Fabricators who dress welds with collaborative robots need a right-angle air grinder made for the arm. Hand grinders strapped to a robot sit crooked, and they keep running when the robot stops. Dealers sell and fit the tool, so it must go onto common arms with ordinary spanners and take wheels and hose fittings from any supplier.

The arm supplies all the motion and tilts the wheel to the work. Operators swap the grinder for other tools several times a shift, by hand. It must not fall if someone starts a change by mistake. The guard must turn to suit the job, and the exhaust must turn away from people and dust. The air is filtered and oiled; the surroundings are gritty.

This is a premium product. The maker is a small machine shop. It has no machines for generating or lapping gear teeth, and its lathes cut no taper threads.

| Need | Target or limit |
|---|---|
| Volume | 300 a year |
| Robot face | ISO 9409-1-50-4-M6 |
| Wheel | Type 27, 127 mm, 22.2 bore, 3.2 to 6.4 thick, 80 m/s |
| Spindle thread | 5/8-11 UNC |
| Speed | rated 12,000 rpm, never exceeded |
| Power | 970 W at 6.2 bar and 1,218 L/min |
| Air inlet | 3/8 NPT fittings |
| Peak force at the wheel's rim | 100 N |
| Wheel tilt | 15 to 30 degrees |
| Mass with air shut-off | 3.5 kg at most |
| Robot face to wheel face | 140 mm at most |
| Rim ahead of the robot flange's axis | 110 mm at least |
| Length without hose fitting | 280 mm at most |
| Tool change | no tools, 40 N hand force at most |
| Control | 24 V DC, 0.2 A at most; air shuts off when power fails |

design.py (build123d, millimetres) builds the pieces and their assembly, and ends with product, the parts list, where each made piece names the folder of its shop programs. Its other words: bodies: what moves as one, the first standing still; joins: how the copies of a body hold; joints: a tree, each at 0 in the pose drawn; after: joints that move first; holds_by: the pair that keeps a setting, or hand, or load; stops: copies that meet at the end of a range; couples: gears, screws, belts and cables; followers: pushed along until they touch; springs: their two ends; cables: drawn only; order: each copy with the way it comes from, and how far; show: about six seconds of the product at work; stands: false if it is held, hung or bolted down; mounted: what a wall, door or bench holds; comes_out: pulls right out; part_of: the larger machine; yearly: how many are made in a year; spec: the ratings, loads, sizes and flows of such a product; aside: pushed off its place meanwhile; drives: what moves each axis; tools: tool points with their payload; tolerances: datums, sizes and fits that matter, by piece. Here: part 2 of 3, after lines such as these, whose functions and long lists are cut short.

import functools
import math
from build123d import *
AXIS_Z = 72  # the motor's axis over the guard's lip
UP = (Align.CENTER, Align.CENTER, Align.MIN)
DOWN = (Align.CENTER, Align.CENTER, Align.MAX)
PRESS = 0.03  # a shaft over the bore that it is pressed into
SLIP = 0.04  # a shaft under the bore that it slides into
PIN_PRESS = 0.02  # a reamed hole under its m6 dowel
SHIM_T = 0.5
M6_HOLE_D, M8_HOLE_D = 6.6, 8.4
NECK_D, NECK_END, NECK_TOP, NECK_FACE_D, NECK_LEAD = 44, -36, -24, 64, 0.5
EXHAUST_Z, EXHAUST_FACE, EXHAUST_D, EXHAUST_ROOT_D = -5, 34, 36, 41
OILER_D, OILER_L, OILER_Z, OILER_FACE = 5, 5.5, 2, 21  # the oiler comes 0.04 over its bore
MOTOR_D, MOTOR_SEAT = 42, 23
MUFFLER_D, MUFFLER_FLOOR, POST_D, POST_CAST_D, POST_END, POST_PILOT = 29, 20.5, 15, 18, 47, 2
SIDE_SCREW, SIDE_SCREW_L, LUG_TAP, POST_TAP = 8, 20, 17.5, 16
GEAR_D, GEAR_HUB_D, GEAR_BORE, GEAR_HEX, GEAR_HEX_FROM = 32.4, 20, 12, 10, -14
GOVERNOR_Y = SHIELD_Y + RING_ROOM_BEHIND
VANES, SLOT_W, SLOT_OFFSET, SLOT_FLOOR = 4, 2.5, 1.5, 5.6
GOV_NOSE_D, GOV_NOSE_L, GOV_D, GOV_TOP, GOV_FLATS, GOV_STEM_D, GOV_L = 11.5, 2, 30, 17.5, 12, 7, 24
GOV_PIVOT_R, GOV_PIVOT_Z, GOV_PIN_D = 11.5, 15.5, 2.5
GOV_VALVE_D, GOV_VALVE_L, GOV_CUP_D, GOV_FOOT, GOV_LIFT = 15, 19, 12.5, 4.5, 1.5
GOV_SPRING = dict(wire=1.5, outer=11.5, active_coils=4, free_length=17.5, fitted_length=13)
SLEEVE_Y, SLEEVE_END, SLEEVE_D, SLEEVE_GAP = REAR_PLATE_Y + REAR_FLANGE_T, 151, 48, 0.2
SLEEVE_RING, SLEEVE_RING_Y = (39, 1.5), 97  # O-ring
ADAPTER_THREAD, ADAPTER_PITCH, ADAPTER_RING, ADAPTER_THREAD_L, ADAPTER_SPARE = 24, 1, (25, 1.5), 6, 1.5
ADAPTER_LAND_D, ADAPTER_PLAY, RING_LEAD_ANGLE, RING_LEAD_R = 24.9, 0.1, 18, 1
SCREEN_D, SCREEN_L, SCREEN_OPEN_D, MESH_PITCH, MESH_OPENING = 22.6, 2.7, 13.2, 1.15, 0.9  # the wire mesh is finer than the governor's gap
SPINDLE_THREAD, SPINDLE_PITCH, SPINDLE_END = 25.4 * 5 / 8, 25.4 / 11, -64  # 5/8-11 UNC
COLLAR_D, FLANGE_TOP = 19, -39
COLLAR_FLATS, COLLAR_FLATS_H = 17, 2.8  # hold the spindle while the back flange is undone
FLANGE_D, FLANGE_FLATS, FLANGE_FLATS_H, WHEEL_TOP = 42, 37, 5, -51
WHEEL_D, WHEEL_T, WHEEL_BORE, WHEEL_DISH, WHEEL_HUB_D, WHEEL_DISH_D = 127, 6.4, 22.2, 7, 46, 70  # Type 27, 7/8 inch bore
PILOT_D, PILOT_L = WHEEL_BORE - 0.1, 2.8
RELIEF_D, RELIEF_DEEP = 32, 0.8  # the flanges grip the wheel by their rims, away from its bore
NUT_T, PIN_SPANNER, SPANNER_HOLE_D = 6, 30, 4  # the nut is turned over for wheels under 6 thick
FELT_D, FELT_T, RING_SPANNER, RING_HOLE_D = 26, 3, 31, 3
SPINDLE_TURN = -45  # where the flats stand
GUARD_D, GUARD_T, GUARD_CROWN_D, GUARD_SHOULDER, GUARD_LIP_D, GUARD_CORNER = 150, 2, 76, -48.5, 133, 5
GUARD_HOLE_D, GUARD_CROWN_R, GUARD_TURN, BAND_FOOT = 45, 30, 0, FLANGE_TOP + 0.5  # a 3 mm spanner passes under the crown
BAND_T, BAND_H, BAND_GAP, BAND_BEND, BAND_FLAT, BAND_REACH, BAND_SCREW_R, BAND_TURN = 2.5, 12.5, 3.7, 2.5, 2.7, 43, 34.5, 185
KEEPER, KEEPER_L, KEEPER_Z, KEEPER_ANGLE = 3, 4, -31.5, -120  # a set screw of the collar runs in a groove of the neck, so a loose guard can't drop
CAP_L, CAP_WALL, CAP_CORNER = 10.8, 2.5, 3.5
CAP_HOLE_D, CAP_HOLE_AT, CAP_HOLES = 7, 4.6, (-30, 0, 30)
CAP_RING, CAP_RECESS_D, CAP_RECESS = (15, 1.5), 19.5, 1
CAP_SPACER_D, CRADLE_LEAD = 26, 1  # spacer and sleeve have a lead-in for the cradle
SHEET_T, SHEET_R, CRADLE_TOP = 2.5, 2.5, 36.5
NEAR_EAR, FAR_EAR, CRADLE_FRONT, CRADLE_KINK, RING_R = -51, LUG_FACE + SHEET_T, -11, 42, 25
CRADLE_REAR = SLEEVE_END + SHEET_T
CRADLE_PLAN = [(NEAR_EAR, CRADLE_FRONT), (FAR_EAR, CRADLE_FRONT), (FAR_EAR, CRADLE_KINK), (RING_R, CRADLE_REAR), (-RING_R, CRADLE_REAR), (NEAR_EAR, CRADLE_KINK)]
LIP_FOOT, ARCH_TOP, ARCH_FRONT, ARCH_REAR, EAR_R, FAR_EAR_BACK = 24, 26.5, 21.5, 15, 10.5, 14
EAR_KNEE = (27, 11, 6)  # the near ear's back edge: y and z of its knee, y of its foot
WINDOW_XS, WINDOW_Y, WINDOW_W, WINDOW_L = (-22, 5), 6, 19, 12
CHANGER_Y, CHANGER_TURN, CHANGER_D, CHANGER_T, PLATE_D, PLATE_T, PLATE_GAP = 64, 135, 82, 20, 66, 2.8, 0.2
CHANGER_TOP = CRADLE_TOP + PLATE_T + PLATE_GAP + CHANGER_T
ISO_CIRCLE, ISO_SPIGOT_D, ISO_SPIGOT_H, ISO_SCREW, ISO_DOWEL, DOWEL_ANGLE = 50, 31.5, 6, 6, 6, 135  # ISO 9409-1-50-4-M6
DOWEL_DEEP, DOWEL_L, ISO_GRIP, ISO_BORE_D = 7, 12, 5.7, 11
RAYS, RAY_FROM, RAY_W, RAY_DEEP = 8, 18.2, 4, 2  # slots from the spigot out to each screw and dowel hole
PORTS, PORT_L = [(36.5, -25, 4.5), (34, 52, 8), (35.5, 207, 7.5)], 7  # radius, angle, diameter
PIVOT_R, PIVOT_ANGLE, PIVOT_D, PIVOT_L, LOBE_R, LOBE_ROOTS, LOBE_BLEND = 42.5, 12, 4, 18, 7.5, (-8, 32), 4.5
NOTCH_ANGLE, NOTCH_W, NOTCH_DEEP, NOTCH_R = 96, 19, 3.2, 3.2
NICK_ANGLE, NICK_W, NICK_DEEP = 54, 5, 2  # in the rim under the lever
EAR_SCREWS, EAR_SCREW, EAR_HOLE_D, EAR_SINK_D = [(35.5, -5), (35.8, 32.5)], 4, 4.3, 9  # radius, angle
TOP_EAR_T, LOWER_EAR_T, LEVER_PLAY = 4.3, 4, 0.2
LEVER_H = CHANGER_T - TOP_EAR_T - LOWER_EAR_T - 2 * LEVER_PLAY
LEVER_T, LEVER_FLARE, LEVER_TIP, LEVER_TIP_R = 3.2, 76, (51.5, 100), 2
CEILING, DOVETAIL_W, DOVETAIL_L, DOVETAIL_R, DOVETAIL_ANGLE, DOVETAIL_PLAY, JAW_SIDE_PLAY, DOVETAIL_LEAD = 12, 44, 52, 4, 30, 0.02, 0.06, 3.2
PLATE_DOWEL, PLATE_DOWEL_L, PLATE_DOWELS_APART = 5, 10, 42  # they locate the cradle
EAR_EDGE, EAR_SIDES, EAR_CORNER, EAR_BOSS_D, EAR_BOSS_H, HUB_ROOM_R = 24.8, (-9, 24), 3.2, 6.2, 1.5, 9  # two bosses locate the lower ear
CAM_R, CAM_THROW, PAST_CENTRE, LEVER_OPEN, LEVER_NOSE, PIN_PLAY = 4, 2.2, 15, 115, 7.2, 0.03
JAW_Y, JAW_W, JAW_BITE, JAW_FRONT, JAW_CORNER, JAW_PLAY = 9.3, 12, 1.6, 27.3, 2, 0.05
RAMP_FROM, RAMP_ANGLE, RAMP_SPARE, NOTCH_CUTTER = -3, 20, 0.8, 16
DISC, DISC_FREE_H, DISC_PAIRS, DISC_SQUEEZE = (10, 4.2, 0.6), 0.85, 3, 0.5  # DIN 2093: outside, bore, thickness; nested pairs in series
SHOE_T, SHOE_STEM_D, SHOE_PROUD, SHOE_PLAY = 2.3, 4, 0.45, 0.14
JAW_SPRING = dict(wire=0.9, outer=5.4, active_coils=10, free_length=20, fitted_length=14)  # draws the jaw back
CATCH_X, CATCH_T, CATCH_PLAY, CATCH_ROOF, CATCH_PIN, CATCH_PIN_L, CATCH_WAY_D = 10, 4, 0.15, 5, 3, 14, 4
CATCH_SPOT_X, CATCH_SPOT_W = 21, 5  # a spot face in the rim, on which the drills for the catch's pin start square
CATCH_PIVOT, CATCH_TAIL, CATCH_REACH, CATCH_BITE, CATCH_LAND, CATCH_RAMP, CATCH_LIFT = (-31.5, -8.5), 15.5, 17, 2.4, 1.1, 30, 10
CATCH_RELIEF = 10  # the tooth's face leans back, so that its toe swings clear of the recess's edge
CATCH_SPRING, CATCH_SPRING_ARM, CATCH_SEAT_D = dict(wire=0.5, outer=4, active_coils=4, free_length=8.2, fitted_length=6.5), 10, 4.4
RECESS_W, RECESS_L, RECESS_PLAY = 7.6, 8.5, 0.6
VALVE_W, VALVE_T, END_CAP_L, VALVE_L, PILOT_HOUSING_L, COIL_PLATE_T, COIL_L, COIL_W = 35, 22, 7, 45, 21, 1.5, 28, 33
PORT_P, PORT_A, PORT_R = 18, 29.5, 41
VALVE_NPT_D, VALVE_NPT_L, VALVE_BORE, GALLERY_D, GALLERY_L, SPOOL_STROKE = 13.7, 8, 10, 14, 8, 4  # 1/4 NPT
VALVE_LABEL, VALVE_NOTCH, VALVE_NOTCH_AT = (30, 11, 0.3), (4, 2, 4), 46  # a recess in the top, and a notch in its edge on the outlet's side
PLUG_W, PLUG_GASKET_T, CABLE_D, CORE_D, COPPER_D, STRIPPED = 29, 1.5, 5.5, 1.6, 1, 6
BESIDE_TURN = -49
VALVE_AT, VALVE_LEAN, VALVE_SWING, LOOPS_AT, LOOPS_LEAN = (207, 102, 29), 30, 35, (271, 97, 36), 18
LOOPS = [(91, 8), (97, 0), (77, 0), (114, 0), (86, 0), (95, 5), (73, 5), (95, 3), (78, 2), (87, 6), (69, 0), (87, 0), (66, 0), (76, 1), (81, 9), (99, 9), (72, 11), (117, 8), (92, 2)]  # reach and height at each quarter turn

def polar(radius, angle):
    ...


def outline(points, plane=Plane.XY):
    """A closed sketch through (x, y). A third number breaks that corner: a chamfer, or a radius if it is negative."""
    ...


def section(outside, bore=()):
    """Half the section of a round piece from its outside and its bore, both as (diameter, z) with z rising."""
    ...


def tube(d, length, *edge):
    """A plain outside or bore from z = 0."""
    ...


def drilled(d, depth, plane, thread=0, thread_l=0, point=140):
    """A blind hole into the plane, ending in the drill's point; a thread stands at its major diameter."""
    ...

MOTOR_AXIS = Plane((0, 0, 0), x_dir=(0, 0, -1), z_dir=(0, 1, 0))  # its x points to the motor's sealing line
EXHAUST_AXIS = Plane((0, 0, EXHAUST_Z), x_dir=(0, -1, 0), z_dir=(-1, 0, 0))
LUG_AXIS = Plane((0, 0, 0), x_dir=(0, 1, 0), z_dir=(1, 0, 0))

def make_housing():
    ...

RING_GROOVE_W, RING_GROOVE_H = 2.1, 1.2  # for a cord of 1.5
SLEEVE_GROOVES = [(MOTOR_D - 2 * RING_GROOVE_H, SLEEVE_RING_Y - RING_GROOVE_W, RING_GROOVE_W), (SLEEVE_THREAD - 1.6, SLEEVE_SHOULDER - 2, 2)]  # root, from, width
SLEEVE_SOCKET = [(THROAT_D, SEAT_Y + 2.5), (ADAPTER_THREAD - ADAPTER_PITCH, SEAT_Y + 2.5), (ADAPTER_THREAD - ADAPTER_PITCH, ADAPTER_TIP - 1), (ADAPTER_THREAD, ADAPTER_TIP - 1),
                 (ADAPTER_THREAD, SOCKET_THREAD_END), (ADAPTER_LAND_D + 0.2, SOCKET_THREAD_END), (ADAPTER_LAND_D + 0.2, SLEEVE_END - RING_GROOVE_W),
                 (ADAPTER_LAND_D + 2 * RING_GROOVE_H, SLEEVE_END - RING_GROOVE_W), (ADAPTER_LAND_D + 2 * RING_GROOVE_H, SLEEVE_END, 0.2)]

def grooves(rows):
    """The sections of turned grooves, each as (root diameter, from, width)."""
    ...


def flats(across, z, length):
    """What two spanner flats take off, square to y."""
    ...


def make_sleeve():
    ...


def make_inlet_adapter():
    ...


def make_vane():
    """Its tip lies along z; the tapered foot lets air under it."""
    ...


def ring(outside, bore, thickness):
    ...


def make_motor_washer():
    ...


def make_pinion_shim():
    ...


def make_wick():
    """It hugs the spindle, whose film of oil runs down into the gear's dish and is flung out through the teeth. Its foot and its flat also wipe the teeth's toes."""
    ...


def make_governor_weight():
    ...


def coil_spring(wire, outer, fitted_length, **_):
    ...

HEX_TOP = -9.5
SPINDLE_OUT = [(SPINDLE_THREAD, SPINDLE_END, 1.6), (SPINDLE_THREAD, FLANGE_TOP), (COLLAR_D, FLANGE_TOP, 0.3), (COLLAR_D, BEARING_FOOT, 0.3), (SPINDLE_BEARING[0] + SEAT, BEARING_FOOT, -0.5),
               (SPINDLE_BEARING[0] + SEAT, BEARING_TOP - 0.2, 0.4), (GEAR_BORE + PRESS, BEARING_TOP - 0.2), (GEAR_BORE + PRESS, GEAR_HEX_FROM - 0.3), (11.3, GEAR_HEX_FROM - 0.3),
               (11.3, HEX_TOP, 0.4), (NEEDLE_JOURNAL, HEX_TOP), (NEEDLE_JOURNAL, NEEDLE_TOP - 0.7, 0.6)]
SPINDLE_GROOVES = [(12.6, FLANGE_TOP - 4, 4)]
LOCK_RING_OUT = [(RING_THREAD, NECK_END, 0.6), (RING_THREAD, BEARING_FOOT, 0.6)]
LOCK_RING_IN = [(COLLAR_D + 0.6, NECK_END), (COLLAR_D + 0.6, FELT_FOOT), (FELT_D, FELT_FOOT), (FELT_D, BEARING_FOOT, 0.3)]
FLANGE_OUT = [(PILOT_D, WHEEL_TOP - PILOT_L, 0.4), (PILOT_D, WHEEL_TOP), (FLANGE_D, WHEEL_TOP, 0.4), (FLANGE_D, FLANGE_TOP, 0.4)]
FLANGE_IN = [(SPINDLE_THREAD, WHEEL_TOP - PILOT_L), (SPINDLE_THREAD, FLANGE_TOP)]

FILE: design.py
NUT_TOP = WHEEL_TOP - WHEEL_T
NUT_OUT = [(FLANGE_D, NUT_TOP - NUT_T, 1.5), (FLANGE_D, NUT_TOP, 0.4), (PILOT_D, NUT_TOP), (PILOT_D, NUT_TOP + PILOT_L, 0.4)]
NUT_IN = [(RELIEF_D, NUT_TOP - NUT_T), (RELIEF_D, NUT_TOP - NUT_T + RELIEF_DEEP), (SPINDLE_THREAD, NUT_TOP - NUT_T + RELIEF_DEEP), (SPINDLE_THREAD, NUT_TOP + PILOT_L)]


def spindle_hexagon():
    with BuildSketch() as hexagon:
        RegularPolygon((GEAR_HEX - SLIP) / 2, 6, major_radius=False)
    return hexagon.sketch


def make_spindle():
    with BuildPart() as spindle:
        revolve(section(SPINDLE_OUT), Axis.Z)
        revolve(grooves(SPINDLE_GROOVES), Axis.Z, mode=Mode.SUBTRACT)
        add(flats(COLLAR_FLATS, FLANGE_TOP, COLLAR_FLATS_H), mode=Mode.SUBTRACT)
        with BuildSketch(Plane.XY.offset(HEX_TOP)):
            Circle(GEAR_BORE)
            add(spindle_hexagon(), mode=Mode.SUBTRACT)
        extrude(amount=GEAR_HEX_FROM - 0.3 - HEX_TOP, mode=Mode.SUBTRACT)
    return spindle.part


def make_lock_ring():
    with BuildPart() as lock:
        revolve(section(LOCK_RING_OUT, LOCK_RING_IN), Axis.Z)
        for side in (1, -1):
            add(drilled(RING_HOLE_D, RING_HOLE_D, Plane((side * RING_SPANNER / 2, 0, NECK_END), z_dir=(0, 0, -1))), mode=Mode.SUBTRACT)
    return lock.part


def flange_relief():
    with BuildSketch() as relief:
        Circle(RELIEF_D / 2)
        Circle(PILOT_D / 2, mode=Mode.SUBTRACT)
    return relief.sketch


def make_back_flange():
    with BuildPart() as flange:
        revolve(section(FLANGE_OUT, FLANGE_IN), Axis.Z)
        extrude(Pos(Z=WHEEL_TOP) * flange_relief(), RELIEF_DEEP, mode=Mode.SUBTRACT)
        add(flats(FLANGE_FLATS, FLANGE_TOP - FLANGE_FLATS_H, FLANGE_FLATS_H), mode=Mode.SUBTRACT)
    return flange.part


def make_flange_nut():
    with BuildPart() as nut:
        revolve(section(NUT_OUT, NUT_IN), Axis.Z)
        extrude(Pos(Z=NUT_TOP) * flange_relief(), -RELIEF_DEEP, mode=Mode.SUBTRACT)
        with Locations((0, 0, NUT_TOP)), PolarLocations(PIN_SPANNER / 2, 2):
            Hole(SPANNER_HOLE_D / 2, NUT_T)
    return nut.part


def make_wheel():
    rim = WHEEL_TOP - WHEEL_DISH
    top = [(WHEEL_BORE, WHEEL_TOP), (WHEEL_HUB_D, WHEEL_TOP, -5), (WHEEL_DISH_D, rim, -10), (WHEEL_D, rim, -0.8)]
    under = [(WHEEL_BORE, NUT_TOP), (WHEEL_HUB_D - 2, NUT_TOP, -2), (WHEEL_DISH_D - 3, rim - WHEEL_T, -10), (WHEEL_D, rim - WHEEL_T, -0.8)]
    with BuildPart() as wheel:
        revolve(section(under, top), Axis.Z)
    return wheel.part


# ======== Guard: z is the height over the motor's axis
def guard_skin():
    """The shell's outside as (radius, height), from the hole over the crown and down to the lip."""
    corners = [(GUARD_HOLE_D / 2, BAND_FOOT), (GUARD_CROWN_D / 2, BAND_FOOT), (GUARD_D / 2, GUARD_SHOULDER), (GUARD_D / 2, -AXIS_Z), (GUARD_LIP_D / 2, -AXIS_Z)]
    with BuildLine() as skin:
        FilletPolyline(*corners, radius=(GUARD_CROWN_R, GUARD_CORNER, GUARD_CORNER))
    return skin.wire()


def make_guard_shell():
    with BuildPart() as shell:
        with BuildSketch(Plane.XZ):
            with BuildLine():
                offset(guard_skin(), GUARD_T, side=Side.RIGHT)
            make_face()
        revolve(axis=Axis.Z, revolution_arc=180)
    return shell.part


BAND_R = NECK_D / 2
KEEPER_AT = Plane((*polar(BAND_R + BAND_T, KEEPER_ANGLE), KEEPER_Z - BAND_FOOT), z_dir=(*polar(1, KEEPER_ANGLE), 0))
# From each lug the strip bends into a short flat, which meets the neck at a tangent, at this angle from the gap.
BAND_START = math.degrees(math.asin((BAND_GAP / 2 + BAND_T + BAND_BEND) / math.hypot(BAND_R + BAND_T + BAND_BEND, BAND_FLAT)) + math.atan2(BAND_FLAT, BAND_R + BAND_T + BAND_BEND))


def band_outline():
    """The collar in plan, with its lugs along +x."""
    with BuildSketch() as band:
        with BuildLine():
            hoop = CenterArc((0, 0), BAND_R, BAND_START, 180 - BAND_START)
            flat = PolarLine(hoop @ 0, BAND_FLAT, BAND_START - 90)
            bend = JernArc(flat @ 1, flat % 1, BAND_BEND + BAND_T, 90 - BAND_START)
            Line(bend @ 1, (BAND_REACH, (bend @ 1).Y))
            offset(amount=BAND_T, side=Side.RIGHT)
        make_face()
        mirror(about=Plane.XZ)
    return band.sketch


def make_guard_collar():
    with BuildPart() as collar:
        extrude(band_outline(), BAND_H, dir=(0, 0, 1))
        fillet(collar.edges().filter_by(Axis.Y).group_by(Axis.X)[-1], BAND_H / 2 - 0.5)
        with Locations(Plane.XZ * Pos(BAND_SCREW_R, BAND_H / 2)):
            Hole(M6_HOLE_D / 2)
        with Locations(KEEPER_AT):
            Hole(KEEPER / 2, 2 * BAND_T)
    return collar.part


# ======== Exhaust cap: z runs outward from the housing
CAP_OUT = [(EXHAUST_D, 0, 0.3), (EXHAUST_D, CAP_L, -CAP_CORNER)]
CAP_IN = [(EXHAUST_D - 2 * CAP_WALL, 0, 0.3), (EXHAUST_D - 2 * CAP_WALL, CAP_L - CAP_WALL, -1),
          (POST_D, CAP_L - CAP_WALL, 0.3), (POST_D, CAP_L - CAP_RECESS), (CAP_RECESS_D, CAP_L - CAP_RECESS), (CAP_RECESS_D, CAP_L)]
CAP_SPACER_AT = POST_END - POST_PILOT  # the spacer is pressed onto the post's end, and holds cap and O-ring while the cradle goes on
CAP_SPACER_L, CAP_SPACER_SEAT = -NEAR_EAR - SHEET_T - CAP_SPACER_AT, POST_D - 0.1 - PRESS
CAP_SPACER_OUT = [(CAP_SPACER_D, 0, 0.4), (CAP_SPACER_D, CAP_SPACER_L, CRADLE_LEAD)]
CAP_SPACER_IN = [(CAP_SPACER_SEAT, 0, 0.3), (CAP_SPACER_SEAT, POST_PILOT), (M8_HOLE_D, POST_PILOT), (M8_HOLE_D, CAP_SPACER_L)]


def make_exhaust_cap():
    with BuildPart() as cap:
        revolve(section(CAP_OUT, CAP_IN), Axis.Z)
        for angle in CAP_HOLES:
            with Locations(Plane((*polar(EXHAUST_D / 2, angle), CAP_HOLE_AT), z_dir=(*polar(1, angle), 0))):
                Hole(CAP_HOLE_D / 2, 2 * CAP_WALL)
    return cap.part


def make_cap_spacer():
    with BuildPart() as spacer:
        revolve(section(CAP_SPACER_OUT, CAP_SPACER_IN), Axis.Z)
    return spacer.part


# ======== Cradle: one sheet, six flanges bent down; z is the height over the motor's axis
BEND_OUT = SHEET_R + SHEET_T
BEND_FOOT = CRADLE_TOP - BEND_OUT
SEAM, RELIEF_R, RING_RELIEF = 0.15, 0.8, 1.6  # all six corners are welded shut and dressed; they stand as bent, with root gaps and reliefs
# The holes that locate grinder and tool plate are made in one jig, after bending and welding: place, the way out of the face, diameter
CRADLE_HOLES = [((NEAR_EAR, 0, EXHAUST_Z), (-1, 0, 0), M8_HOLE_D), ((FAR_EAR, 0, 0), (1, 0, 0), M8_HOLE_D), ((0, CRADLE_REAR, 0), (0, 1, 0), ADAPTER_LAND_D + ADAPTER_PLAY),
                *[((Pos(0, CHANGER_Y, CRADLE_TOP) * Pos(polar(PLATE_DOWELS_APART / 2, CHANGER_TURN + a))).position, (0, 0, 1), PLATE_DOWEL + SLIP) for a in (90, -90)]]
WRAPS = [(0, 0), (1, 0), (0, 1), (0, 0), (1, 0), (0, 1)]  # the ends at which a flange's bend widens to shut the corner


def cradle_sides():
    """For each flange: the plane of its outer face (x along it, y up), its bend's length, and how far it reaches past that at each end."""
    corners = [Vector(*p) for p in CRADLE_PLAN]
    ways = [(b - a).normalized() for a, b in zip(corners, corners[1:] + corners[:1])]
    halves = [math.tan(math.radians(ways[k - 1].get_angle(ways[k]) / 2)) for k in range(len(ways))]
    sides = []
    for k, (way, start, end) in enumerate(zip(ways, halves, halves[1:] + halves[:1])):
        gap = RING_RELIEF if k == 3 else SEAM
        length = (corners[(k + 1) % len(corners)] - corners[k]).length - BEND_OUT * (start + end) - 2 * gap
        face = Plane(corners[k] + way * (BEND_OUT * start + gap), x_dir=way, z_dir=way.cross(Vector(0, 0, 1)))
        before, after = (SHEET_R * half + gap - SEAM for half in (start, end))
        sides.append((face, length, BEND_OUT + SEAM if k == 1 else before, BEND_OUT + SEAM if k == 5 else after))
    return sides


def bend_ends(k, turned):
    """Where the bend of flange k begins and ends along its face, so many degrees round."""
    _, length, before, after = cradle_sides()[k]
    share = math.sin(math.radians(turned))
    return -before * WRAPS[k][0] * share, length + after * WRAPS[k][1] * share


def cradle_top():
    with BuildSketch() as top:
        Polygon(*CRADLE_PLAN, align=None)
        offset(amount=-BEND_OUT, kind=Kind.INTERSECTION)
        with Locations(*top.vertices()):
            Circle(RELIEF_R, mode=Mode.SUBTRACT)
        with Locations(*[(x, WINDOW_Y) for x in WINDOW_XS]):
            RectangleRounded(WINDOW_W, WINDOW_L, 2, mode=Mode.SUBTRACT)
        with Locations((0, CHANGER_Y)), PolarLocations(ISO_CIRCLE / 2, 4):
            Circle(M6_HOLE_D / 2, mode=Mode.SUBTRACT)
    return top.sketch


def cradle_flange(k):
    """The flat of flange k below its bend, seen from outside."""
    face, length, before, after = cradle_sides()[k]
    left, right, top = -before, length + after, BEND_FOOT
    along = lambda y: abs(y - face.origin.Y)
    if k == 0:  # front lip
        return outline([(left, top), (left, LIP_FOOT), (right, LIP_FOOT), (right, top)])
    if k == 2:  # far side
        return outline([(left, top), (left, ARCH_TOP), (right - 25, ARCH_TOP, -40), (right, ARCH_REAR), (right, top)])
    if k == 4:  # near side, arched over the sleeve
        return outline([(left, top), (left, ARCH_REAR), (left + 28, ARCH_TOP, -70), (right - 14, ARCH_TOP, -40), (right, ARCH_FRONT), (right, top)])
    with BuildSketch() as flange:
        if k == 1:  # far ear
            back = along(FAR_EAR_BACK)
            add(outline([(left, top), (left, -EAR_R, -EAR_R), (back, -EAR_R, -EAR_R), (back, ARCH_TOP, -3), (right, ARCH_TOP), (right, top)]))
        if k == 3:  # the ring round the inlet
            hole = (length / 2, 0)
            add(outline([(left, top), (left, ARCH_REAR - 0.5), (hole[0] - RING_R + 0.5, ARCH_REAR - 2.5), (hole[0] - RING_R + 0.5, 0), (hole[0] + RING_R - 0.5, 0),
                         (hole[0] + RING_R - 0.5, ARCH_REAR - 2.5), (right, ARCH_REAR - 0.5), (right, top)]))
            with Locations(hole):
                Circle(RING_R - 0.5)
        if k == 5:  # near ear
            add(outline([(left, top), (left, ARCH_FRONT), (along(EAR_KNEE[0]), EAR_KNEE[1], -50), (along(EAR_KNEE[2]), EXHAUST_Z - EAR_R, -EAR_R),
                         (right, EXHAUST_Z - EAR_R, -EAR_R), (right, top)]))
    return flange.sketch


def cradle_bend(k):
    face = cradle_sides()[k][0]
    centre = face.origin - face.z_dir * BEND_OUT + Vector(0, 0, BEND_FOOT)
    with BuildPart() as bend:
        for turned in range(0, 91, 15):
            out = Vector(0, 0, 1).rotate(Axis((0, 0, 0), face.x_dir), turned)
            start, end = bend_ends(k, turned)
            with BuildSketch(Plane(centre, x_dir=face.x_dir, z_dir=face.x_dir.cross(out))), Locations((start, SHEET_R)):
                Rectangle(end - start, SHEET_T, align=Align.MIN)
        loft()
    return bend.part


def make_cradle():
    with BuildPart() as cradle:
        extrude(Pos(Z=CRADLE_TOP) * cradle_top(), SHEET_T, dir=(0, 0, -1))
        for k, (face, *_) in enumerate(cradle_sides()):
            add(cradle_bend(k))
            extrude(face * cradle_flange(k), SHEET_T, dir=-face.z_dir)
        for place, out, d in CRADLE_HOLES:
            with Locations(Plane(place, z_dir=out)):
                Hole(d / 2, 2 * SHEET_T)
    return cradle.part


# ======== Tool changer: z = 0 is the robot's flange
PIVOT = polar(PIVOT_R, PIVOT_ANGLE)
EAR_TOP = LOWER_EAR_T - CHANGER_T
PLATE_TOP = -CHANGER_T - PLATE_GAP
SLANT = math.tan(math.radians(DOVETAIL_ANGLE))
JAW_FOOT = EAR_TOP + JAW_PLAY
JAW_AXIS = JAW_FOOT + JAW_W / 2
NOSE_T = -CEILING - JAW_FOOT - JAW_PLAY
JAW_TIP = DOVETAIL_W / 2 + (JAW_FOOT - PLATE_TOP) * SLANT - JAW_BITE
SHOE_BACK = PIVOT[0] - CAM_R - CAM_THROW * math.cos(math.radians(PAST_CENTRE))
JAW_BACK = SHOE_BACK - SHOE_PROUD
DISCS_L = DISC_PAIRS * (DISC_FREE_H + DISC[2]) - DISC_SQUEEZE
DISCS_SPARE = DISCS_L - 2 * DISC_PAIRS * DISC[2]  # until they are flat
CUP_D, CUP_FLOOR = DISC[0] + 0.2, SHOE_BACK - SHOE_T - DISCS_L
JAW_STROKE = CAM_THROW * (math.cos(math.radians(PAST_CENTRE)) - math.cos(math.radians(LEVER_OPEN - PAST_CENTRE))) - DISC_SQUEEZE
SPRING_END, SPRING_SEAT_D = JAW_FRONT - JAW_SPRING["fitted_length"], JAW_SPRING["outer"] + 0.3
SPRING_AXIS = 1 + SPRING_SEAT_D / 2 - CEILING
CAM_AT, NOSE_AT = Vector(polar(CAM_THROW, 180 + PAST_CENTRE)), Vector(LEVER_NOSE, 0)  # from the pivot
FLANK_AT = CAM_AT + ((NOSE_AT - CAM_AT).normalized() * CAM_R).rotate(Axis.Z, -math.degrees(math.acos(CAM_R / (NOSE_AT - CAM_AT).length)))
CATCH_EYE = -CATCH_ROOF - CATCH_PIVOT[1]  # the tail rests against the roof; the back meets it when the tooth is lifted
CATCH_BACK = (CATCH_EYE - CATCH_REACH * math.sin(math.radians(CATCH_LIFT))) / math.cos(math.radians(CATCH_LIFT))
CATCH_PIN_FROM = CATCH_X - CATCH_PIN_L / 2
# Drilled along -x, each as the x of its floor, y, z and diameter: the jaw spring's seat, the catch pin's hole and the way to it
SIDE_HOLES = [(SPRING_END, JAW_Y, SPRING_AXIS, SPRING_SEAT_D), (CATCH_PIN_FROM - 1, *CATCH_PIVOT, CATCH_PIN - PIN_PRESS), (CATCH_PIN_FROM + CATCH_PIN_L, *CATCH_PIVOT, CATCH_WAY_D)]
CATCH_SPRING_Y, CATCH_SPRING_FOOT = CATCH_PIVOT[0] + CATCH_SPRING_ARM, CATCH_PIVOT[1] + CATCH_BACK


@functools.cache
def changer_outline():
    with BuildSketch() as plan:
        Circle(CHANGER_D / 2)
        with BuildSketch():
            with Locations(PIVOT):
                Circle(LOBE_R)
            Polygon((0, 0), *[polar(CHANGER_D / 2 - 0.3, a) for a in LOBE_ROOTS], align=None)
            make_hull()
        with Locations(Rot(Z=NOTCH_ANGLE) * Pos(CHANGER_D / 2 - NOTCH_DEEP)):
            RectangleRounded(10, NOTCH_W, NOTCH_R, align=(Align.MIN, Align.CENTER), mode=Mode.SUBTRACT)
        fillet([plan.vertices().sort_by_distance(polar(CHANGER_D / 2, a))[0] for a in LOBE_ROOTS], LOBE_BLEND)
    return plan.sketch


def dovetail_root():
    with BuildSketch() as root:
        RectangleRounded(DOVETAIL_W, DOVETAIL_L, DOVETAIL_R)
    return root.sketch


def slot_root():
    """Open toward -y, and wider on the jaw's side."""
    with BuildSketch() as root, Locations((JAW_SIDE_PLAY / 2, -CHANGER_D / 4)):
        RectangleRounded(DOVETAIL_W + JAW_SIDE_PLAY + 2 * DOVETAIL_PLAY, DOVETAIL_L + CHANGER_D / 2 + 2 * DOVETAIL_PLAY, DOVETAIL_R + DOVETAIL_PLAY)
    return root.sketch


def dovetail(root, top):
    """It flares from its root on the tool plate up to that height."""
    with BuildPart() as tail:
        extrude(Pos(Z=PLATE_TOP) * root, top - PLATE_TOP, taper=-DOVETAIL_ANGLE)
    return tail.part


def ear_patch(edge=EAR_EDGE, grow=0):
    """The part of the plan that the lower ear takes."""
    with BuildSketch() as patch:
        with Locations((edge, EAR_SIDES[0] - grow)):
            RectangleRounded(CHANGER_D / 2, EAR_SIDES[1] - EAR_SIDES[0] + 2 * grow, EAR_CORNER, align=Align.MIN)
    return patch.sketch


def ear_seat():
    """It runs through into the slot."""
    return ear_patch(DOVETAIL_W / 2 - 5, 0.1)


def lever_stop():
    """The corner of the jaw's channel, which the open lever's flank meets; from the pivot."""
    near, far = (point.rotate(Axis.Z, -LEVER_OPEN) for point in (FLANK_AT, NOSE_AT))
    return near + (far - near) * (JAW_Y - JAW_W / 2 - JAW_PLAY - PIVOT[1] - near.Y) / (far.Y - near.Y)


def hub_room():
    stop = lever_stop()
    with BuildSketch() as room:
        add(ear_seat())
        Circle(CHANGER_D / 2, mode=Mode.SUBTRACT)
        with Locations(PIVOT):
            Circle(HUB_ROOM_R)
            with Locations(stop):
                Rectangle(HUB_ROOM_R, HUB_ROOM_R, align=Align.MAX, mode=Mode.SUBTRACT)
        fillet(room.vertices().sort_by_distance((PIVOT[0] + stop.X, PIVOT[1] - HUB_ROOM_R))[0], 1.55)
    return room.sketch


def jaw_channel():
    """Two sketches, each with its top: the nose's way through the slot's wall, and the cup's room."""
    steps = []
    for front, top in ((DOVETAIL_W / 2 - 3, -CEILING), (JAW_FRONT - DISC_SQUEEZE - 0.2, JAW_FOOT + JAW_W + JAW_PLAY)):
        with BuildSketch() as channel, Locations((front, JAW_Y)):
            RectangleRounded(PIVOT[0] - 1.5 - front, JAW_W + 2 * JAW_PLAY, JAW_CORNER + JAW_PLAY, align=(Align.MIN, Align.CENTER))
        steps.append((channel.sketch, top))
    return steps


def catch_slot():
    with BuildSketch() as slot, Locations((CATCH_X, CATCH_PIVOT[0] + CATCH_REACH + CATCH_T)):
        RectangleRounded(CATCH_T + 2 * CATCH_PLAY, CHANGER_D / 2, CATCH_T / 2, align=(Align.CENTER, Align.MAX))
    return slot.sketch


def catch_spot():
    """It looks along x, and runs out through the rim."""
    with BuildSketch(Plane.YZ.offset(CATCH_SPOT_X)) as spot, Locations(Pos(CATCH_PIVOT) * Pos(-CATCH_SPOT_W)):
        SlotCenterToCenter(2 * CATCH_SPOT_W, CATCH_SPOT_W)
    return spot.sketch


def rim_nick():
    with BuildSketch() as nick, Locations(Rot(Z=NICK_ANGLE) * Pos(CHANGER_D / 2 - NICK_DEEP)):
        RectangleRounded(4 * NICK_DEEP, NICK_W, 1.55, align=(Align.MIN, Align.CENTER))
    return nick.sketch


def flange_rays():
    with BuildSketch() as rays, PolarLocations((RAY_FROM + ISO_CIRCLE / 2) / 2, RAYS):
        SlotCenterToCenter(ISO_CIRCLE / 2 - RAY_FROM, RAY_W)
    return rays.sketch


def make_changer_body():
    with BuildPart() as body:
        extrude(changer_outline(), CHANGER_T, dir=(0, 0, -1))
        extrude(flange_rays(), RAY_DEEP, dir=(0, 0, -1), mode=Mode.SUBTRACT)
        Cylinder((ISO_SPIGOT_D - 0.02) / 2, ISO_SPIGOT_H, align=UP)
        chamfer(body.edges().group_by(Axis.Z)[-1], 0.4)
        add(dovetail(slot_root(), -CEILING), mode=Mode.SUBTRACT)
        for sketch, top in ((ear_seat(), EAR_TOP), (rim_nick(), EAR_TOP), (hub_room(), -TOP_EAR_T), *jaw_channel(), (catch_slot(), -CATCH_ROOF)):
            extrude(Pos(Z=top) * sketch, CHANGER_T, dir=(0, 0, -1), mode=Mode.SUBTRACT)
        with Locations(Plane((0, 0, -CHANGER_T), z_dir=(0, 0, -1), x_dir=(1, 0, 0))), PolarLocations(ISO_CIRCLE / 2, 4):
            CounterBoreHole(M6_HOLE_D / 2, ISO_BORE_D / 2, CHANGER_T - ISO_GRIP, CHANGER_T)
        for x, y, d, depth in [*[(*polar(ISO_CIRCLE / 2, 45 + 90 * k), ISO_DOWEL - PIN_PRESS, DOWEL_DEEP + 1) for k in range(4)], *[(*polar(r, a), d, PORT_L) for r, a, d in PORTS]]:
            add(drilled(d, depth, Plane((x, y, 0))), mode=Mode.SUBTRACT)
        with Locations(*[polar(*at) for at in EAR_SCREWS]):
            CounterSinkHole(EAR_HOLE_D / 2, EAR_SINK_D / 2, CHANGER_T, 90)
            with Locations((0, 0, EAR_TOP)):
                Cylinder(EAR_BOSS_D / 2, EAR_BOSS_H + 0.3, align=UP, mode=Mode.SUBTRACT)
        with Locations(PIVOT):
            Hole((PIVOT_D - PIN_PRESS) / 2, CHANGER_T)
        with Locations((CATCH_X, CATCH_SPRING_Y, CATCH_SPRING_FOOT + CATCH_SPRING["fitted_length"])):
            Cylinder(CATCH_SEAT_D / 2, CHANGER_T, align=DOWN, mode=Mode.SUBTRACT)
        extrude(catch_spot(), CHANGER_D / 2, mode=Mode.SUBTRACT)
        for start, y, z, d in SIDE_HOLES:
            with Locations(Plane.YZ.offset(start) * Pos(y, z)):
                Cylinder(d / 2, CHANGER_D, align=UP, mode=Mode.SUBTRACT)
    return body.part


def lower_ear_outline():
    with BuildSketch() as plan:
        add(changer_outline())
        add(ear_patch(), mode=Mode.INTERSECT)
        with Locations((ISO_CIRCLE / 2, 0)):  # a flange screw's head passes here
            Circle(ISO_BORE_D / 2 + 0.1, mode=Mode.SUBTRACT)
    return plan.sketch


def make_lower_ear():
    with BuildPart() as ear:
        extrude(lower_ear_outline(), LOWER_EAR_T, dir=(0, 0, 1))
        with Locations(*[polar(*at) for at in EAR_SCREWS]):
            Cylinder((EAR_BOSS_D - SLIP) / 2, LOWER_EAR_T + EAR_BOSS_H, align=UP)
            Hole(EAR_SCREW / 2)
        with Locations(PIVOT):
            Hole((PIVOT_D + PIN_PLAY) / 2)
    return ear.part


def lever_outline():
    """The cam, past its centre when shut, and the arm that lies along the rim and flares to a finger tip."""
    inner, outer = CHANGER_D / 2 + 0.02, CHANGER_D / 2 + LEVER_T
    with BuildSketch() as plan:
        with BuildLine():
            rim = CenterArc((0, 0), inner, PIVOT_ANGLE, LEVER_FLARE + 4 - PIVOT_ANGLE)
            under = TangentArc(rim @ 1, polar(LEVER_TIP[0] - 1, LEVER_TIP[1] + 2), tangent=rim % 1)
            tip = JernArc(under @ 1, under % 1, LEVER_TIP_R, -180)
            back = CenterArc((0, 0), outer, 50, LEVER_FLARE - 50)
            TangentArc(back @ 1, tip @ 1, tangent=back % 1)
            swell = TangentArc(back @ 0, Vector(PIVOT) + Vector(polar(LOBE_R - 0.2, 35)), tangent=-(back % 0))
            nose = TangentArc(swell @ 1, Vector(PIVOT) + NOSE_AT, tangent=swell % 1)
            Polyline(nose @ 1, Vector(PIVOT) + FLANK_AT, Vector(PIVOT) + CAM_AT, rim @ 0)
        make_face()
        with Locations(Vector(PIVOT) + CAM_AT):
            Circle(CAM_R)
        fillet(plan.vertices().sort_by_distance(polar(inner, PIVOT_ANGLE + 5))[0], 2.1)
    return plan.sketch


def make_lever():
    with BuildPart() as lever:
        extrude(lever_outline(), LEVER_H, dir=(0, 0, 1))
        with Locations(PIVOT):
            Hole((PIVOT_D + PIN_PLAY) / 2)
    return lever.part


def jaw_nose():
    """A flat front at x = 0, and the ramp beside it."""
    ramp = Vector(0, RAMP_FROM) + Vector(polar(2 * JAW_W, 90 - RAMP_ANGLE))
    return outline([(0, RAMP_FROM), (0, -2 * JAW_W), (3 * JAW_W, -2 * JAW_W), (3 * JAW_W, ramp.Y), (ramp.X, ramp.Y)])


def jaw_plan(front=0, corner=0):
    """The jaw from that x to its back, less the way of a flange screw's head."""
    back, half = JAW_BACK - JAW_TIP, JAW_W / 2
    with BuildSketch() as plan:
        add(outline([(front, -half), (back, -half), (back, half), (front, half, -corner) if corner else (front, half)]))
        with Locations((ISO_CIRCLE / 2 + DISC_SQUEEZE / 2 - JAW_TIP, -JAW_Y)):
            Circle(ISO_BORE_D / 2, mode=Mode.SUBTRACT)
    return plan.sketch


def make_jaw():
    """Its bevelled nose enters the notch in the dovetail; its cup holds the disc springs and guides the shoe."""
    with BuildPart() as jaw:
        extrude(jaw_nose(), NOSE_T, dir=(0, 0, 1), taper=DOVETAIL_ANGLE)
        extrude(jaw_plan(), NOSE_T, dir=(0, 0, 1), mode=Mode.INTERSECT)
        extrude(Pos(Z=NOSE_T) * jaw_plan(JAW_FRONT - JAW_TIP, JAW_CORNER), JAW_W - NOSE_T, dir=(0, 0, 1))
        for x, d in ((CUP_FLOOR, CUP_D), (JAW_FRONT - 1, SHOE_STEM_D)):
            with Locations(Plane.YZ.offset(x - JAW_TIP) * Pos(0, JAW_W / 2)):
                Cylinder(d / 2, JAW_W, align=UP, mode=Mode.SUBTRACT)
    return jaw.part


# Shoe and discs: z runs from the cup's floor toward the cam.
SHOE_OUT = [(SHOE_STEM_D - SHOE_PLAY, JAW_FRONT + DISCS_SPARE + 0.1 - CUP_FLOOR, 0.3), (SHOE_STEM_D - SHOE_PLAY, DISCS_L), (CUP_D - SHOE_PLAY, DISCS_L, 0.2),
            (CUP_D - SHOE_PLAY, DISCS_L + SHOE_T, 0.2)]


def make_cam_shoe():
    with BuildPart() as shoe:
        revolve(section(SHOE_OUT), Axis.Z)
    return shoe.part


def make_disc_springs():
    """The stack as it is squeezed, in one piece."""
    outside, bore, thickness = DISC
    pitch, dish = DISCS_L / DISC_PAIRS, DISCS_SPARE / DISC_PAIRS
    with BuildPart() as stack:
        for k in range(DISC_PAIRS):
            low, high = (bore, outside) if k % 2 == 0 else (outside, bore)
            land, z = low + (high - low) / 10, k * pitch
            rows = [(low, z), (land, z), (high, z + dish), (high, z + pitch), (high + low - land, z + pitch), (low, z + 2 * thickness)]
            revolve(outline([(d / 2, height) for d, height in rows], Plane.XZ), Axis.Z)
    return stack.part


def catch_outline():
    """About its pin, x toward the tooth. A pull on the tool draws the tooth deeper; its ramp lets the tool in."""
    under = -CEILING - CATCH_PIVOT[1]
    toe = CATCH_REACH - CATCH_BITE * math.tan(math.radians(CATCH_RELIEF))
    belly, tip, heel = under + 0.3, under - CATCH_BITE, toe - CATCH_LAND
    ramp = heel - (belly - tip) / math.tan(math.radians(CATCH_RAMP))
    return outline([(-CATCH_TAIL, CATCH_EYE, -1), (-CATCH_TAIL, -0.2, -1), (-1, belly, -3), (ramp, belly), (heel, tip), (toe, tip), (CATCH_REACH, under), (CATCH_REACH, CATCH_BACK),
                    (CATCH_SPRING_ARM - 3, CATCH_BACK), (2.5, CATCH_EYE - 0.6, -3), (-1, CATCH_EYE)])


def make_catch():
    with BuildPart() as catch:
        extrude(catch_outline(), CATCH_T, dir=(0, 0, 1))
        Hole((CATCH_PIN + 2 * PIN_PLAY) / 2)
    return catch.part


def make_catch_spring():
    return coil_spring(**CATCH_SPRING)


def make_jaw_spring():
    return coil_spring(**JAW_SPRING)


# The notch is the path of a dovetail cutter along the jaw's ramp: this is where the cutter stops, x along its way out.
JAW_NOTCH = Pos(JAW_TIP, JAW_Y + RAMP_FROM) * Rot(Z=90 - RAMP_ANGLE) * Pos(-RAMP_SPARE, (JAW_FOOT - PLATE_TOP) * SLANT - NOTCH_CUTTER / 2)


PLATE_CROWN = -CEILING - DOVETAIL_PLAY
PLATE_FRONT = DOVETAIL_L / 2 + (PLATE_CROWN - PLATE_TOP) * SLANT
FLANK_UP = (PLATE_CROWN - PLATE_TOP) / 2
PLATE_DOWELS = [(0, side * PLATE_DOWELS_APART / 2) for side in (1, -1)]


def catch_recess():
    with BuildSketch() as recess, Locations((CATCH_X, CATCH_PIVOT[0] + CATCH_REACH + RECESS_PLAY)):
        RectangleRounded(RECESS_W, RECESS_L, 1.55, align=(Align.CENTER, Align.MAX))
    return recess.sketch


def make_tool_plate():
    with BuildPart() as plate:
        add(dovetail(dovetail_root(), PLATE_CROWN))
        split(bisect_by=Plane((0, PLATE_FRONT - DOVETAIL_LEAD, PLATE_CROWN), z_dir=(0, -1, -1)))  # the lead-in
        with BuildSketch(Plane.XY.offset(PLATE_TOP)), Locations(JAW_NOTCH * Pos(NOTCH_CUTTER / 2)):
            SlotCenterToCenter(NOTCH_CUTTER, NOTCH_CUTTER)
        extrude(amount=-CEILING - PLATE_TOP, taper=DOVETAIL_ANGLE, mode=Mode.SUBTRACT)
        extrude(Pos(Z=-CEILING) * catch_recess(), CATCH_BITE + RECESS_PLAY, dir=(0, 0, -1), mode=Mode.SUBTRACT)
        with Locations((0, 0, PLATE_TOP)):
            Cylinder(PLATE_D / 2, PLATE_T, align=DOWN)
        with PolarLocations(ISO_CIRCLE / 2, 4, 45):
            Hole(ISO_SCREW / 2, CHANGER_TOP)
        with Locations(*PLATE_DOWELS):
            Hole((PLATE_DOWEL - PIN_PRESS) / 2, CHANGER_TOP)
    return plate.part


# ======== Standard parts
def screw(d, length, head, key, socket):
    """A screw with its head's profile as (diameter, z), standing on z = 0, and a hexagon socket."""
    top = head[-1][1]
    with BuildPart() as part:
        revolve(section([(d, -length, d / 10), (d, head[0][1]), *head] if head[0][0] != d else [(d, -length, d / 10), *head]), Axis.Z)
        with BuildSketch(Plane.XY.offset(top)):
            RegularPolygon(key / 2, 6, major_radius=False)
        extrude(amount=-socket, mode=Mode.SUBTRACT)
    return part.part


def cap_screw(d, length):
    head, key = {4: (7, 3), 6: (10, 5), 8: (13, 6)}[d]
    return screw(d, length, [(head, 0), (head, d, d / 10)], key, 0.55 * d)


def button_screw(length):
    return screw(6, length, [(10.5, 0), (10.5, 0.5), (8.5, 2.2), (4.8, 3.3)], 4, 2)


def countersunk_screw(length):
    return screw(4, length, [(4, -2.48), (8.96, 0)], 2.5, 1.8)


def pan_screw(length):
    return screw(3, length, [(5.6, 0), (5.6, 1.1), (3.2, 2.4)], 1.8, 1.4)


def set_screw(d, length):
    return screw(d, length, [(d, 0)], d / 2, 0.4 * d)


def dowel(d, length):
    with BuildPart() as pin:
        revolve(section(tube(d, length, d / 10)), Axis.Z)
    return pin.part


def make_lock_nut():
    """M6, with a nylon insert."""
    with BuildPart() as nut:
        with BuildSketch():
            RegularPolygon(5, 6, major_radius=False)
        extrude(amount=7)
        revolve(section([*tube(11.6, 5.2, 0.7), (9.4, 5.2), (8, 7)], tube(6, 7)), Axis.Z, mode=Mode.INTERSECT)
    return nut.part

def make_spring_washer():
    with BuildPart() as washer:
        add(ring(14.8, 8.2, 2))
        Box(8, 0.5, 6, align=(Align.MIN, Align.CENTER, Align.CENTER), mode=Mode.SUBTRACT)
    return washer.part


def o_ring(bore, cord):
    with BuildPart() as seal:
        Torus((bore + cord) / 2, cord / 2)
    return seal.part


def race(bearing):
    return bearing[0] + 0.32 * (bearing[1] - bearing[0])


def inner_ring(bearing):
    with BuildPart() as inner:
        revolve(section(tube(race(bearing), bearing[2]), tube(bearing[0], bearing[2], -bearing[2] / 20)), Axis.Z)
    return inner.part


def outer_ring(bearing):
    _, outside, width = bearing
    land = outside - (race(bearing) - bearing[0])
    with BuildPart() as outer:
        revolve(section(tube(outside, width), [(land, 0), (land, 0.3), (race(bearing) + 0.06, 0.3), (race(bearing) + 0.06, width - 0.3), (land, width - 0.3), (land, width)]), Axis.Z)
    return outer.part


def make_oil_fitting():
    with BuildPart() as oiler:
        revolve(section(tube(OILER_D + 0.04, OILER_L, 0.3), [(3, 0), (3, OILER_L - 1), (2, OILER_L - 1), (2, OILER_L, 0.5)]), Axis.Z)
        with Locations((0, 0, OILER_L - 1.9)):
            Sphere(1.45)
    return oiler.part


def make_inlet_screen():
    """A shallow cup with a mesh floor, shut in between sleeve and adapter"""
    with BuildPart() as screen:
        Cylinder(SCREEN_D / 2, SCREEN_L, align=DOWN)
        with Locations((0, 0, -0.4)):
            Cylinder(SCREEN_D / 2 - 0.4, SCREEN_L, align=DOWN, mode=Mode.SUBTRACT)
        with BuildSketch():
            count = math.ceil(SCREEN_OPEN_D / MESH_PITCH)
            with Locations(*[place for place in GridLocations(MESH_PITCH, MESH_PITCH, count, count) if place.position.length < SCREEN_OPEN_D / 2]):
                Rectangle(MESH_OPENING, MESH_OPENING)
        extrude(amount=-1, mode=Mode.SUBTRACT)
    return screen.part


# ======== Solenoid valve, bought: its pieces share one origin, the middle of the end cap's outer face
VALVE_AXIS = Plane((0, 0, 0), x_dir=(0, 1, 0), z_dir=(1, 0, 0))
VALVE_END = END_CAP_L + VALVE_L
COIL_FROM = VALVE_END + PILOT_HOUSING_L + COIL_PLATE_T
COIL_BACK = COIL_W - VALVE_W / 2
CAP_SCREWS = [(-VALVE_W / 2 + 4.5, VALVE_T / 2 - 4), (VALVE_W / 2 - 4.5, -VALVE_T / 2 + 4)]
VALVE_PORTS = [(PORT_P, -1), (PORT_A, 1), (PORT_R, -1)]
PLUG_SCREW_AT = Pos(COIL_FROM + COIL_L / 2, COIL_BACK) * Rot(X=-90)
CABLE_FROM = (COIL_FROM + COIL_L + 10, COIL_BACK + PLUG_GASKET_T + 12, 0)


def valve_block(start, length, width, corner, y=0, thickness=VALVE_T):
    with BuildPart() as block:
        with BuildSketch(VALVE_AXIS.offset(start)), Locations((y, 0)):
            RectangleRounded(width, thickness, corner)
        extrude(amount=length)
    return block.part


def port_plane(x, side):
    return Plane((x, side * VALVE_W / 2, 0), x_dir=(1, 0, 0), z_dir=(0, side, 0))


def make_valve_body():
    with BuildPart() as body:
        add(valve_block(END_CAP_L, VALVE_L, VALVE_W, 0.6))
        with Locations(VALVE_AXIS):
            Cylinder(VALVE_BORE / 2, VALVE_END, align=UP, mode=Mode.SUBTRACT)
        for x, side in VALVE_PORTS:
            with Locations(VALVE_AXIS.offset(x)):
                Cylinder(GALLERY_D / 2, GALLERY_L, mode=Mode.SUBTRACT)
            with Locations(port_plane(x, side)):
                Cylinder(VALVE_NPT_D / 2, VALVE_NPT_L + 1, align=DOWN, mode=Mode.SUBTRACT)
                Cylinder(GALLERY_L / 2 - 0.1, VALVE_W / 2, align=DOWN, mode=Mode.SUBTRACT)
        with Locations((PORT_A - 13, 10.5), (PORT_A + 13, 10.5)):  # mounting holes
            Hole(2.15)
        with Locations((PORT_A, 0, VALVE_T / 2)):
            Box(*VALVE_LABEL, align=DOWN, mode=Mode.SUBTRACT)
        with Locations((VALVE_NOTCH_AT, VALVE_W / 2, VALVE_T / 2)):
            Box(*VALVE_NOTCH, align=(Align.CENTER, Align.MAX, Align.MAX), mode=Mode.SUBTRACT)
        for x, z in ((END_CAP_L + 5, -7.5), (VALVE_END - 6, 7.5)):  # manifold holes
            with Locations(port_plane(x, -1) * Pos(0, z)):
                Cylinder(1.65, 6, align=DOWN, mode=Mode.SUBTRACT)
        with Locations(VALVE_AXIS.offset(END_CAP_L)), Locations(*CAP_SCREWS):
            Cylinder(1.5, 3.5, align=UP, mode=Mode.SUBTRACT)
    return body.part


def make_valve_spool():
    """At rest it shuts P and opens A to R."""
    shut, free = (PORT_P + PORT_A) / 2, (PORT_A + PORT_R) / 2 + SPOOL_STROKE
    lands = [(END_CAP_L + SPOOL_STROKE, PORT_P - GALLERY_L / 2 + 1), (shut - 4.5, shut - 0.5), (free + 0.5, free + 4.5), (VALVE_END - 4, VALVE_END)]
    with BuildPart() as spool:
        with Locations(VALVE_AXIS.offset(lands[0][0])):
            Cylinder(2.25, VALVE_END - lands[0][0], align=UP)
        for start, end in lands:
            with Locations(VALVE_AXIS.offset(start)):
                Cylinder(VALVE_BORE / 2 - 0.015, end - start, align=UP)
    return spool.part


def make_valve_end_cap():
    with BuildPart() as cap:
        add(valve_block(0, END_CAP_L, VALVE_W, 1))
        fillet(cap.faces().sort_by(Axis.X)[0].edges(), 0.8)
        with BuildSketch(VALVE_AXIS):
            for y, z in CAP_SCREWS:
                with Locations((y * 1.15, z * 1.25)):
                    RectangleRounded(11.5, 11, 3.3)
        extrude(amount=2.5, mode=Mode.SUBTRACT)
        with Locations(VALVE_AXIS), Locations(*CAP_SCREWS):
            Hole(1.6)
    return cap.part


def make_valve_pilot():
    return valve_block(VALVE_END, PILOT_HOUSING_L, VALVE_W, 1)


def make_coil_plate():
    return valve_block(COIL_FROM - COIL_PLATE_T, COIL_PLATE_T, VALVE_W - 1, 2, -0.5)


def make_valve_coil():
    with BuildPart() as coil:
        add(valve_block(COIL_FROM, COIL_L, COIL_W - 1.5, 2.5, COIL_BACK - (COIL_W - 1.5) / 2))
        with BuildSketch(VALVE_AXIS.offset(COIL_FROM + COIL_L)), Locations((-3, 0)):  # the fluted nut
            Circle(10)
            with PolarLocations(10.6, 12):
                Circle(1.7, mode=Mode.SUBTRACT)
        extrude(amount=7)
        with Locations(PLUG_SCREW_AT):
            Cylinder(1.5, 6, align=DOWN, mode=Mode.SUBTRACT)
    return coil.part


def make_plug_gasket():
    with BuildPart() as gasket:
        add(valve_block(COIL_FROM, COIL_L, PLUG_GASKET_T, 0.3, COIL_BACK + PLUG_GASKET_T / 2))
        with Locations(PLUG_SCREW_AT):
            Hole(1.6, PLUG_W)
    return gasket.part


def make_cable_plug():
    """Form B, moulded onto the cable."""
    y = COIL_BACK + PLUG_GASKET_T
    with BuildPart() as plug:
        add(valve_block(COIL_FROM, COIL_L, PLUG_W, 1.2, y + PLUG_W / 2, VALVE_T - 1))
        add(valve_block(COIL_FROM + COIL_L, 8, 12, 1, y + 19, 15))
        with Locations(VALVE_AXIS.offset(COIL_FROM + COIL_L) * Pos(CABLE_FROM[1], 0)):
            Cone(8, 7, 10, align=UP)
        for z in (1, -1):  # finger grooves
            with Locations((COIL_FROM + COIL_L / 2, y + 10, z * (VALVE_T - 1) / 2)), GridLocations(0, 3.5, 1, 4):
                Box(COIL_L - 7, 1.5, 0.8, mode=Mode.SUBTRACT)
        with Locations((COIL_FROM, y + PLUG_W - 8, 0)):
            Box(0.8, 0.6, VALVE_T, mode=Mode.SUBTRACT)
        with Locations(PLUG_SCREW_AT):
            Hole(1.6, 2 * PLUG_W)
    return plug.part


def fitting(outside, bore, hexagon, hexagon_from, hexagon_l):
    """A 1/4 NPT fitting, its thread below z = 0."""
    with BuildPart() as part:
        with BuildSketch(Plane.XY.offset(hexagon_from)):
            RegularPolygon(hexagon / 2, 6, major_radius=False)
        extrude(amount=hexagon_l)
        revolve(section([(VALVE_NPT_D, -VALVE_NPT_L, 0.8), (VALVE_NPT_D, hexagon_from + 1), *outside]), Axis.Z)
        revolve(section(bore), Axis.Z, mode=Mode.SUBTRACT)
    return part.part


def make_quick_plug():
    """1/4 inch industrial profile, ISO 6150 B."""
    nose = [(11.8, 4), (11.8, 19, 0.6), (8, 19), (8, 22.5), (11, 24), (11, 26.5), (8, 28), (8, 34, 0.5)]
    return fitting(nose, [(6, -VALVE_NPT_L), (6, 34)], 14.3, 3, 7)


def make_silencer():
    return fitting([(15.5, 5), (15.5, 12.5, 0.8), (12.5, 12.5), (12.5, 13)], [(9, -VALVE_NPT_L), (9, 10)], 16, 4, 5)


# ======== Where the pieces stand
TOOL = Pos(Z=AXIS_Z)
MOTOR = TOOL * MOTOR_AXIS.location
SPINDLE = TOOL * Rot(Z=SPINDLE_TURN)
EXHAUST = TOOL * EXHAUST_AXIS.location
BAND = TOOL * Pos(Z=BAND_FOOT) * Rot(Z=BAND_TURN)
BAND_SCREW = BAND * Pos(BAND_SCREW_R, 0, BAND_H / 2) * Rot(X=-90)
GOVERNOR = MOTOR * Pos(Z=GOVERNOR_Y)
CHANGER = TOOL * Pos(0, CHANGER_Y, CHANGER_TOP) * Rot(Z=CHANGER_TURN)
SIDES = [EXHAUST * Pos(Z=-NEAR_EAR), TOOL * LUG_AXIS.location * Pos(Z=FAR_EAR)]
VALVE = Pos(VALVE_AT) * Rot(Z=BESIDE_TURN) * Rot(X=VALVE_LEAN) * Rot(Z=VALVE_SWING)
CABLE = Pos(LOOPS_AT) * Rot(Z=BESIDE_TURN) * Rot(X=LOOPS_LEAN)
VANE_ANGLES = [360 / VANES * k for k in range(VANES)]
PIVOTS = [GOVERNOR * Rot(Z=180 * k) * Pos(GOV_PIVOT_R, 0, GOV_PIVOT_Z) * Rot(X=90) for k in range(2)]
LUG_OUT = BAND_GAP / 2 + BAND_T
SPRING_SEAT = GOV_TOP + GOV_FOOT
SPRING_TOP = SPRING_SEAT + GOV_SPRING["fitted_length"]
JAW_SPRING_AT = CHANGER * Pos(SPRING_END, JAW_Y, SPRING_AXIS) * Rot(Y=90)
CUP = CHANGER * Pos(CUP_FLOOR, JAW_Y, JAW_AXIS) * Rot(Y=90)
CATCH = CHANGER * Plane.YZ.location * Pos(*CATCH_PIVOT)
CATCH_SPRING_AT = CHANGER * Pos(CATCH_X, CATCH_SPRING_Y, CATCH_SPRING_FOOT)


def at(place, *point):
    return [round(v, 3) for v in (place * Pos(*point)).position]


def way(place, *direction):
    return [round(v, 5) for v in (place * Pos(*direction)).position - place.position]


def lead():
    """From the plug, five turns round the valve, to the end of the sheath."""
    points = [["frame", at(VALVE, *CABLE_FROM), way(VALVE, 1, 0, 0)], ["frame", at(CABLE, 56, 72, 15), way(CABLE, 1, -0.3, -0.2)]]
    for k, (reach, height) in enumerate(LOOPS):
        points.append(["frame", at(CABLE, *polar(reach, -90 * k), height), way(CABLE, *polar(1, -90 * k - 90), 0)])
        if k + 1 < len(LOOPS):
            a, b = Vector(*polar(reach, -90 * k), height), Vector(*polar(LOOPS[k + 1][0], -90 * k - 90), LOOPS[k + 1][1])
            between = (a + b) / math.sqrt(2)
            points.append(["frame", at(CABLE, between.X, between.Y, (a.Z + b.Z) / 2), way(CABLE, *(b - a).normalized())])
    return points + [["frame", at(CABLE, *SHEATH_END), way(CABLE, 0.8, 0.6, 0)]]


def core_end(x, y, further=0):
    return ["frame", at(CABLE * Pos(x, y, SHEATH_END[2] + 2), *polar(further, CORE_TURN), 0), way(CABLE, *polar(1, CORE_TURN), 0)]


def core(x, y):
    return [["frame", at(CABLE, *SHEATH_END), way(CABLE, 0.8, 0.6, 0)], core_end(x, y)]


SHEATH_END, EARTH_END, CORE_ENDS, CORE_TURN = (-52, 86, 10), (-10, 118), [(-13, 107.5), (-13, 100.5)], 27

if __name__ == "__main__":
    vane, weight, wick = make_vane(), make_governor_weight(), make_wick()
    assembly = Compound(children=[
        CHANGER * make_changer_body(),  # Changer body-1
        CHANGER * Pos(Z=-CHANGER_T) * make_lower_ear(),  # Lower ear-1
        CHANGER * Pos(Z=EAR_TOP + LEVER_PLAY) * make_lever(),  # Lever-1
        CHANGER * Pos(JAW_TIP, JAW_Y, JAW_FOOT) * make_jaw(),  # Jaw-1
        JAW_SPRING_AT * make_jaw_spring(),  # Jaw spring-1
        CUP * make_disc_springs(),  # Disc springs-1
        CUP * make_cam_shoe(),  # Cam shoe-1
        CHANGER * Pos(*PIVOT, -(CHANGER_T + PIVOT_L) / 2) * dowel(PIVOT_D, PIVOT_L),  # Lever pin-1
        CATCH * Pos(Z=CATCH_X - CATCH_T / 2) * make_catch(),  # Catch-1
        CATCH * Pos(Z=CATCH_PIN_FROM) * dowel(CATCH_PIN, CATCH_PIN_L),  # Catch pin-1
        CATCH_SPRING_AT * make_catch_spring(),  # Catch spring-1
        *[CHANGER * Pos(*polar(*place)) * countersunk_screw(CHANGER_T) for place in EAR_SCREWS],  # Ear screw
        *[CHANGER * place * Pos(Z=-ISO_GRIP) * Rot(X=180) * cap_screw(ISO_SCREW, 12) for place in PolarLocations(ISO_CIRCLE / 2, 4)],  # Flange screw
        CHANGER * Pos(*polar(ISO_CIRCLE / 2, DOWEL_ANGLE), -DOWEL_DEEP) * dowel(ISO_DOWEL, DOWEL_L),  # Flange dowel-1
        CHANGER * make_tool_plate(),  # Tool plate-1
        *[CHANGER * Pos(x, y, PLATE_TOP - PLATE_T - SHEET_T - 0.5) * dowel(PLATE_DOWEL, PLATE_DOWEL_L) for x, y in PLATE_DOWELS],  # Plate dowel
        TOOL * make_cradle(),  # Cradle-1
        *[TOOL * Pos(0, CHANGER_Y, CRADLE_TOP - SHEET_T) * place * Rot(X=180) * button_screw(12) for place in PolarLocations(ISO_CIRCLE / 2, 4)],  # Plate screw, thread lock
        *[side * make_spring_washer() for side in SIDES],  # Spring washer
        *[side * Pos(Z=2) * cap_screw(SIDE_SCREW, SIDE_SCREW_L) for side in SIDES],  # Side screw
        TOOL * make_housing(),  # Housing-1
        TOOL * Pos(0, OILER_L - OILER_FACE, OILER_Z) * Rot(X=90) * make_oil_fitting(),  # Oil fitting-1
        MOTOR * make_sleeve(),  # Sleeve-1
        MOTOR * Pos(Z=SLEEVE_GROOVES[0][1] + RING_GROOVE_W / 2) * o_ring(*SLEEVE_RING),  # Sleeve O-ring-1
        MOTOR * Rot(Z=90) * make_inlet_adapter(),  # Inlet adapter-1
        MOTOR * Pos(Z=SLEEVE_END - RING_GROOVE_W / 2) * o_ring(*ADAPTER_RING),  # Adapter O-ring-1
        MOTOR * Pos(Z=SLEEVE_SOCKET[0][1] + SCREEN_L) * make_inlet_screen(),  # Inlet screen-1
        MOTOR * Pos(Z=MOTOR_SEAT) * make_pinion_shim(),  # Pinion shim-1
        MOTOR * Pos(Z=MOTOR_SEAT + SHIM_T) * make_motor_washer(),  # Motor washer-1
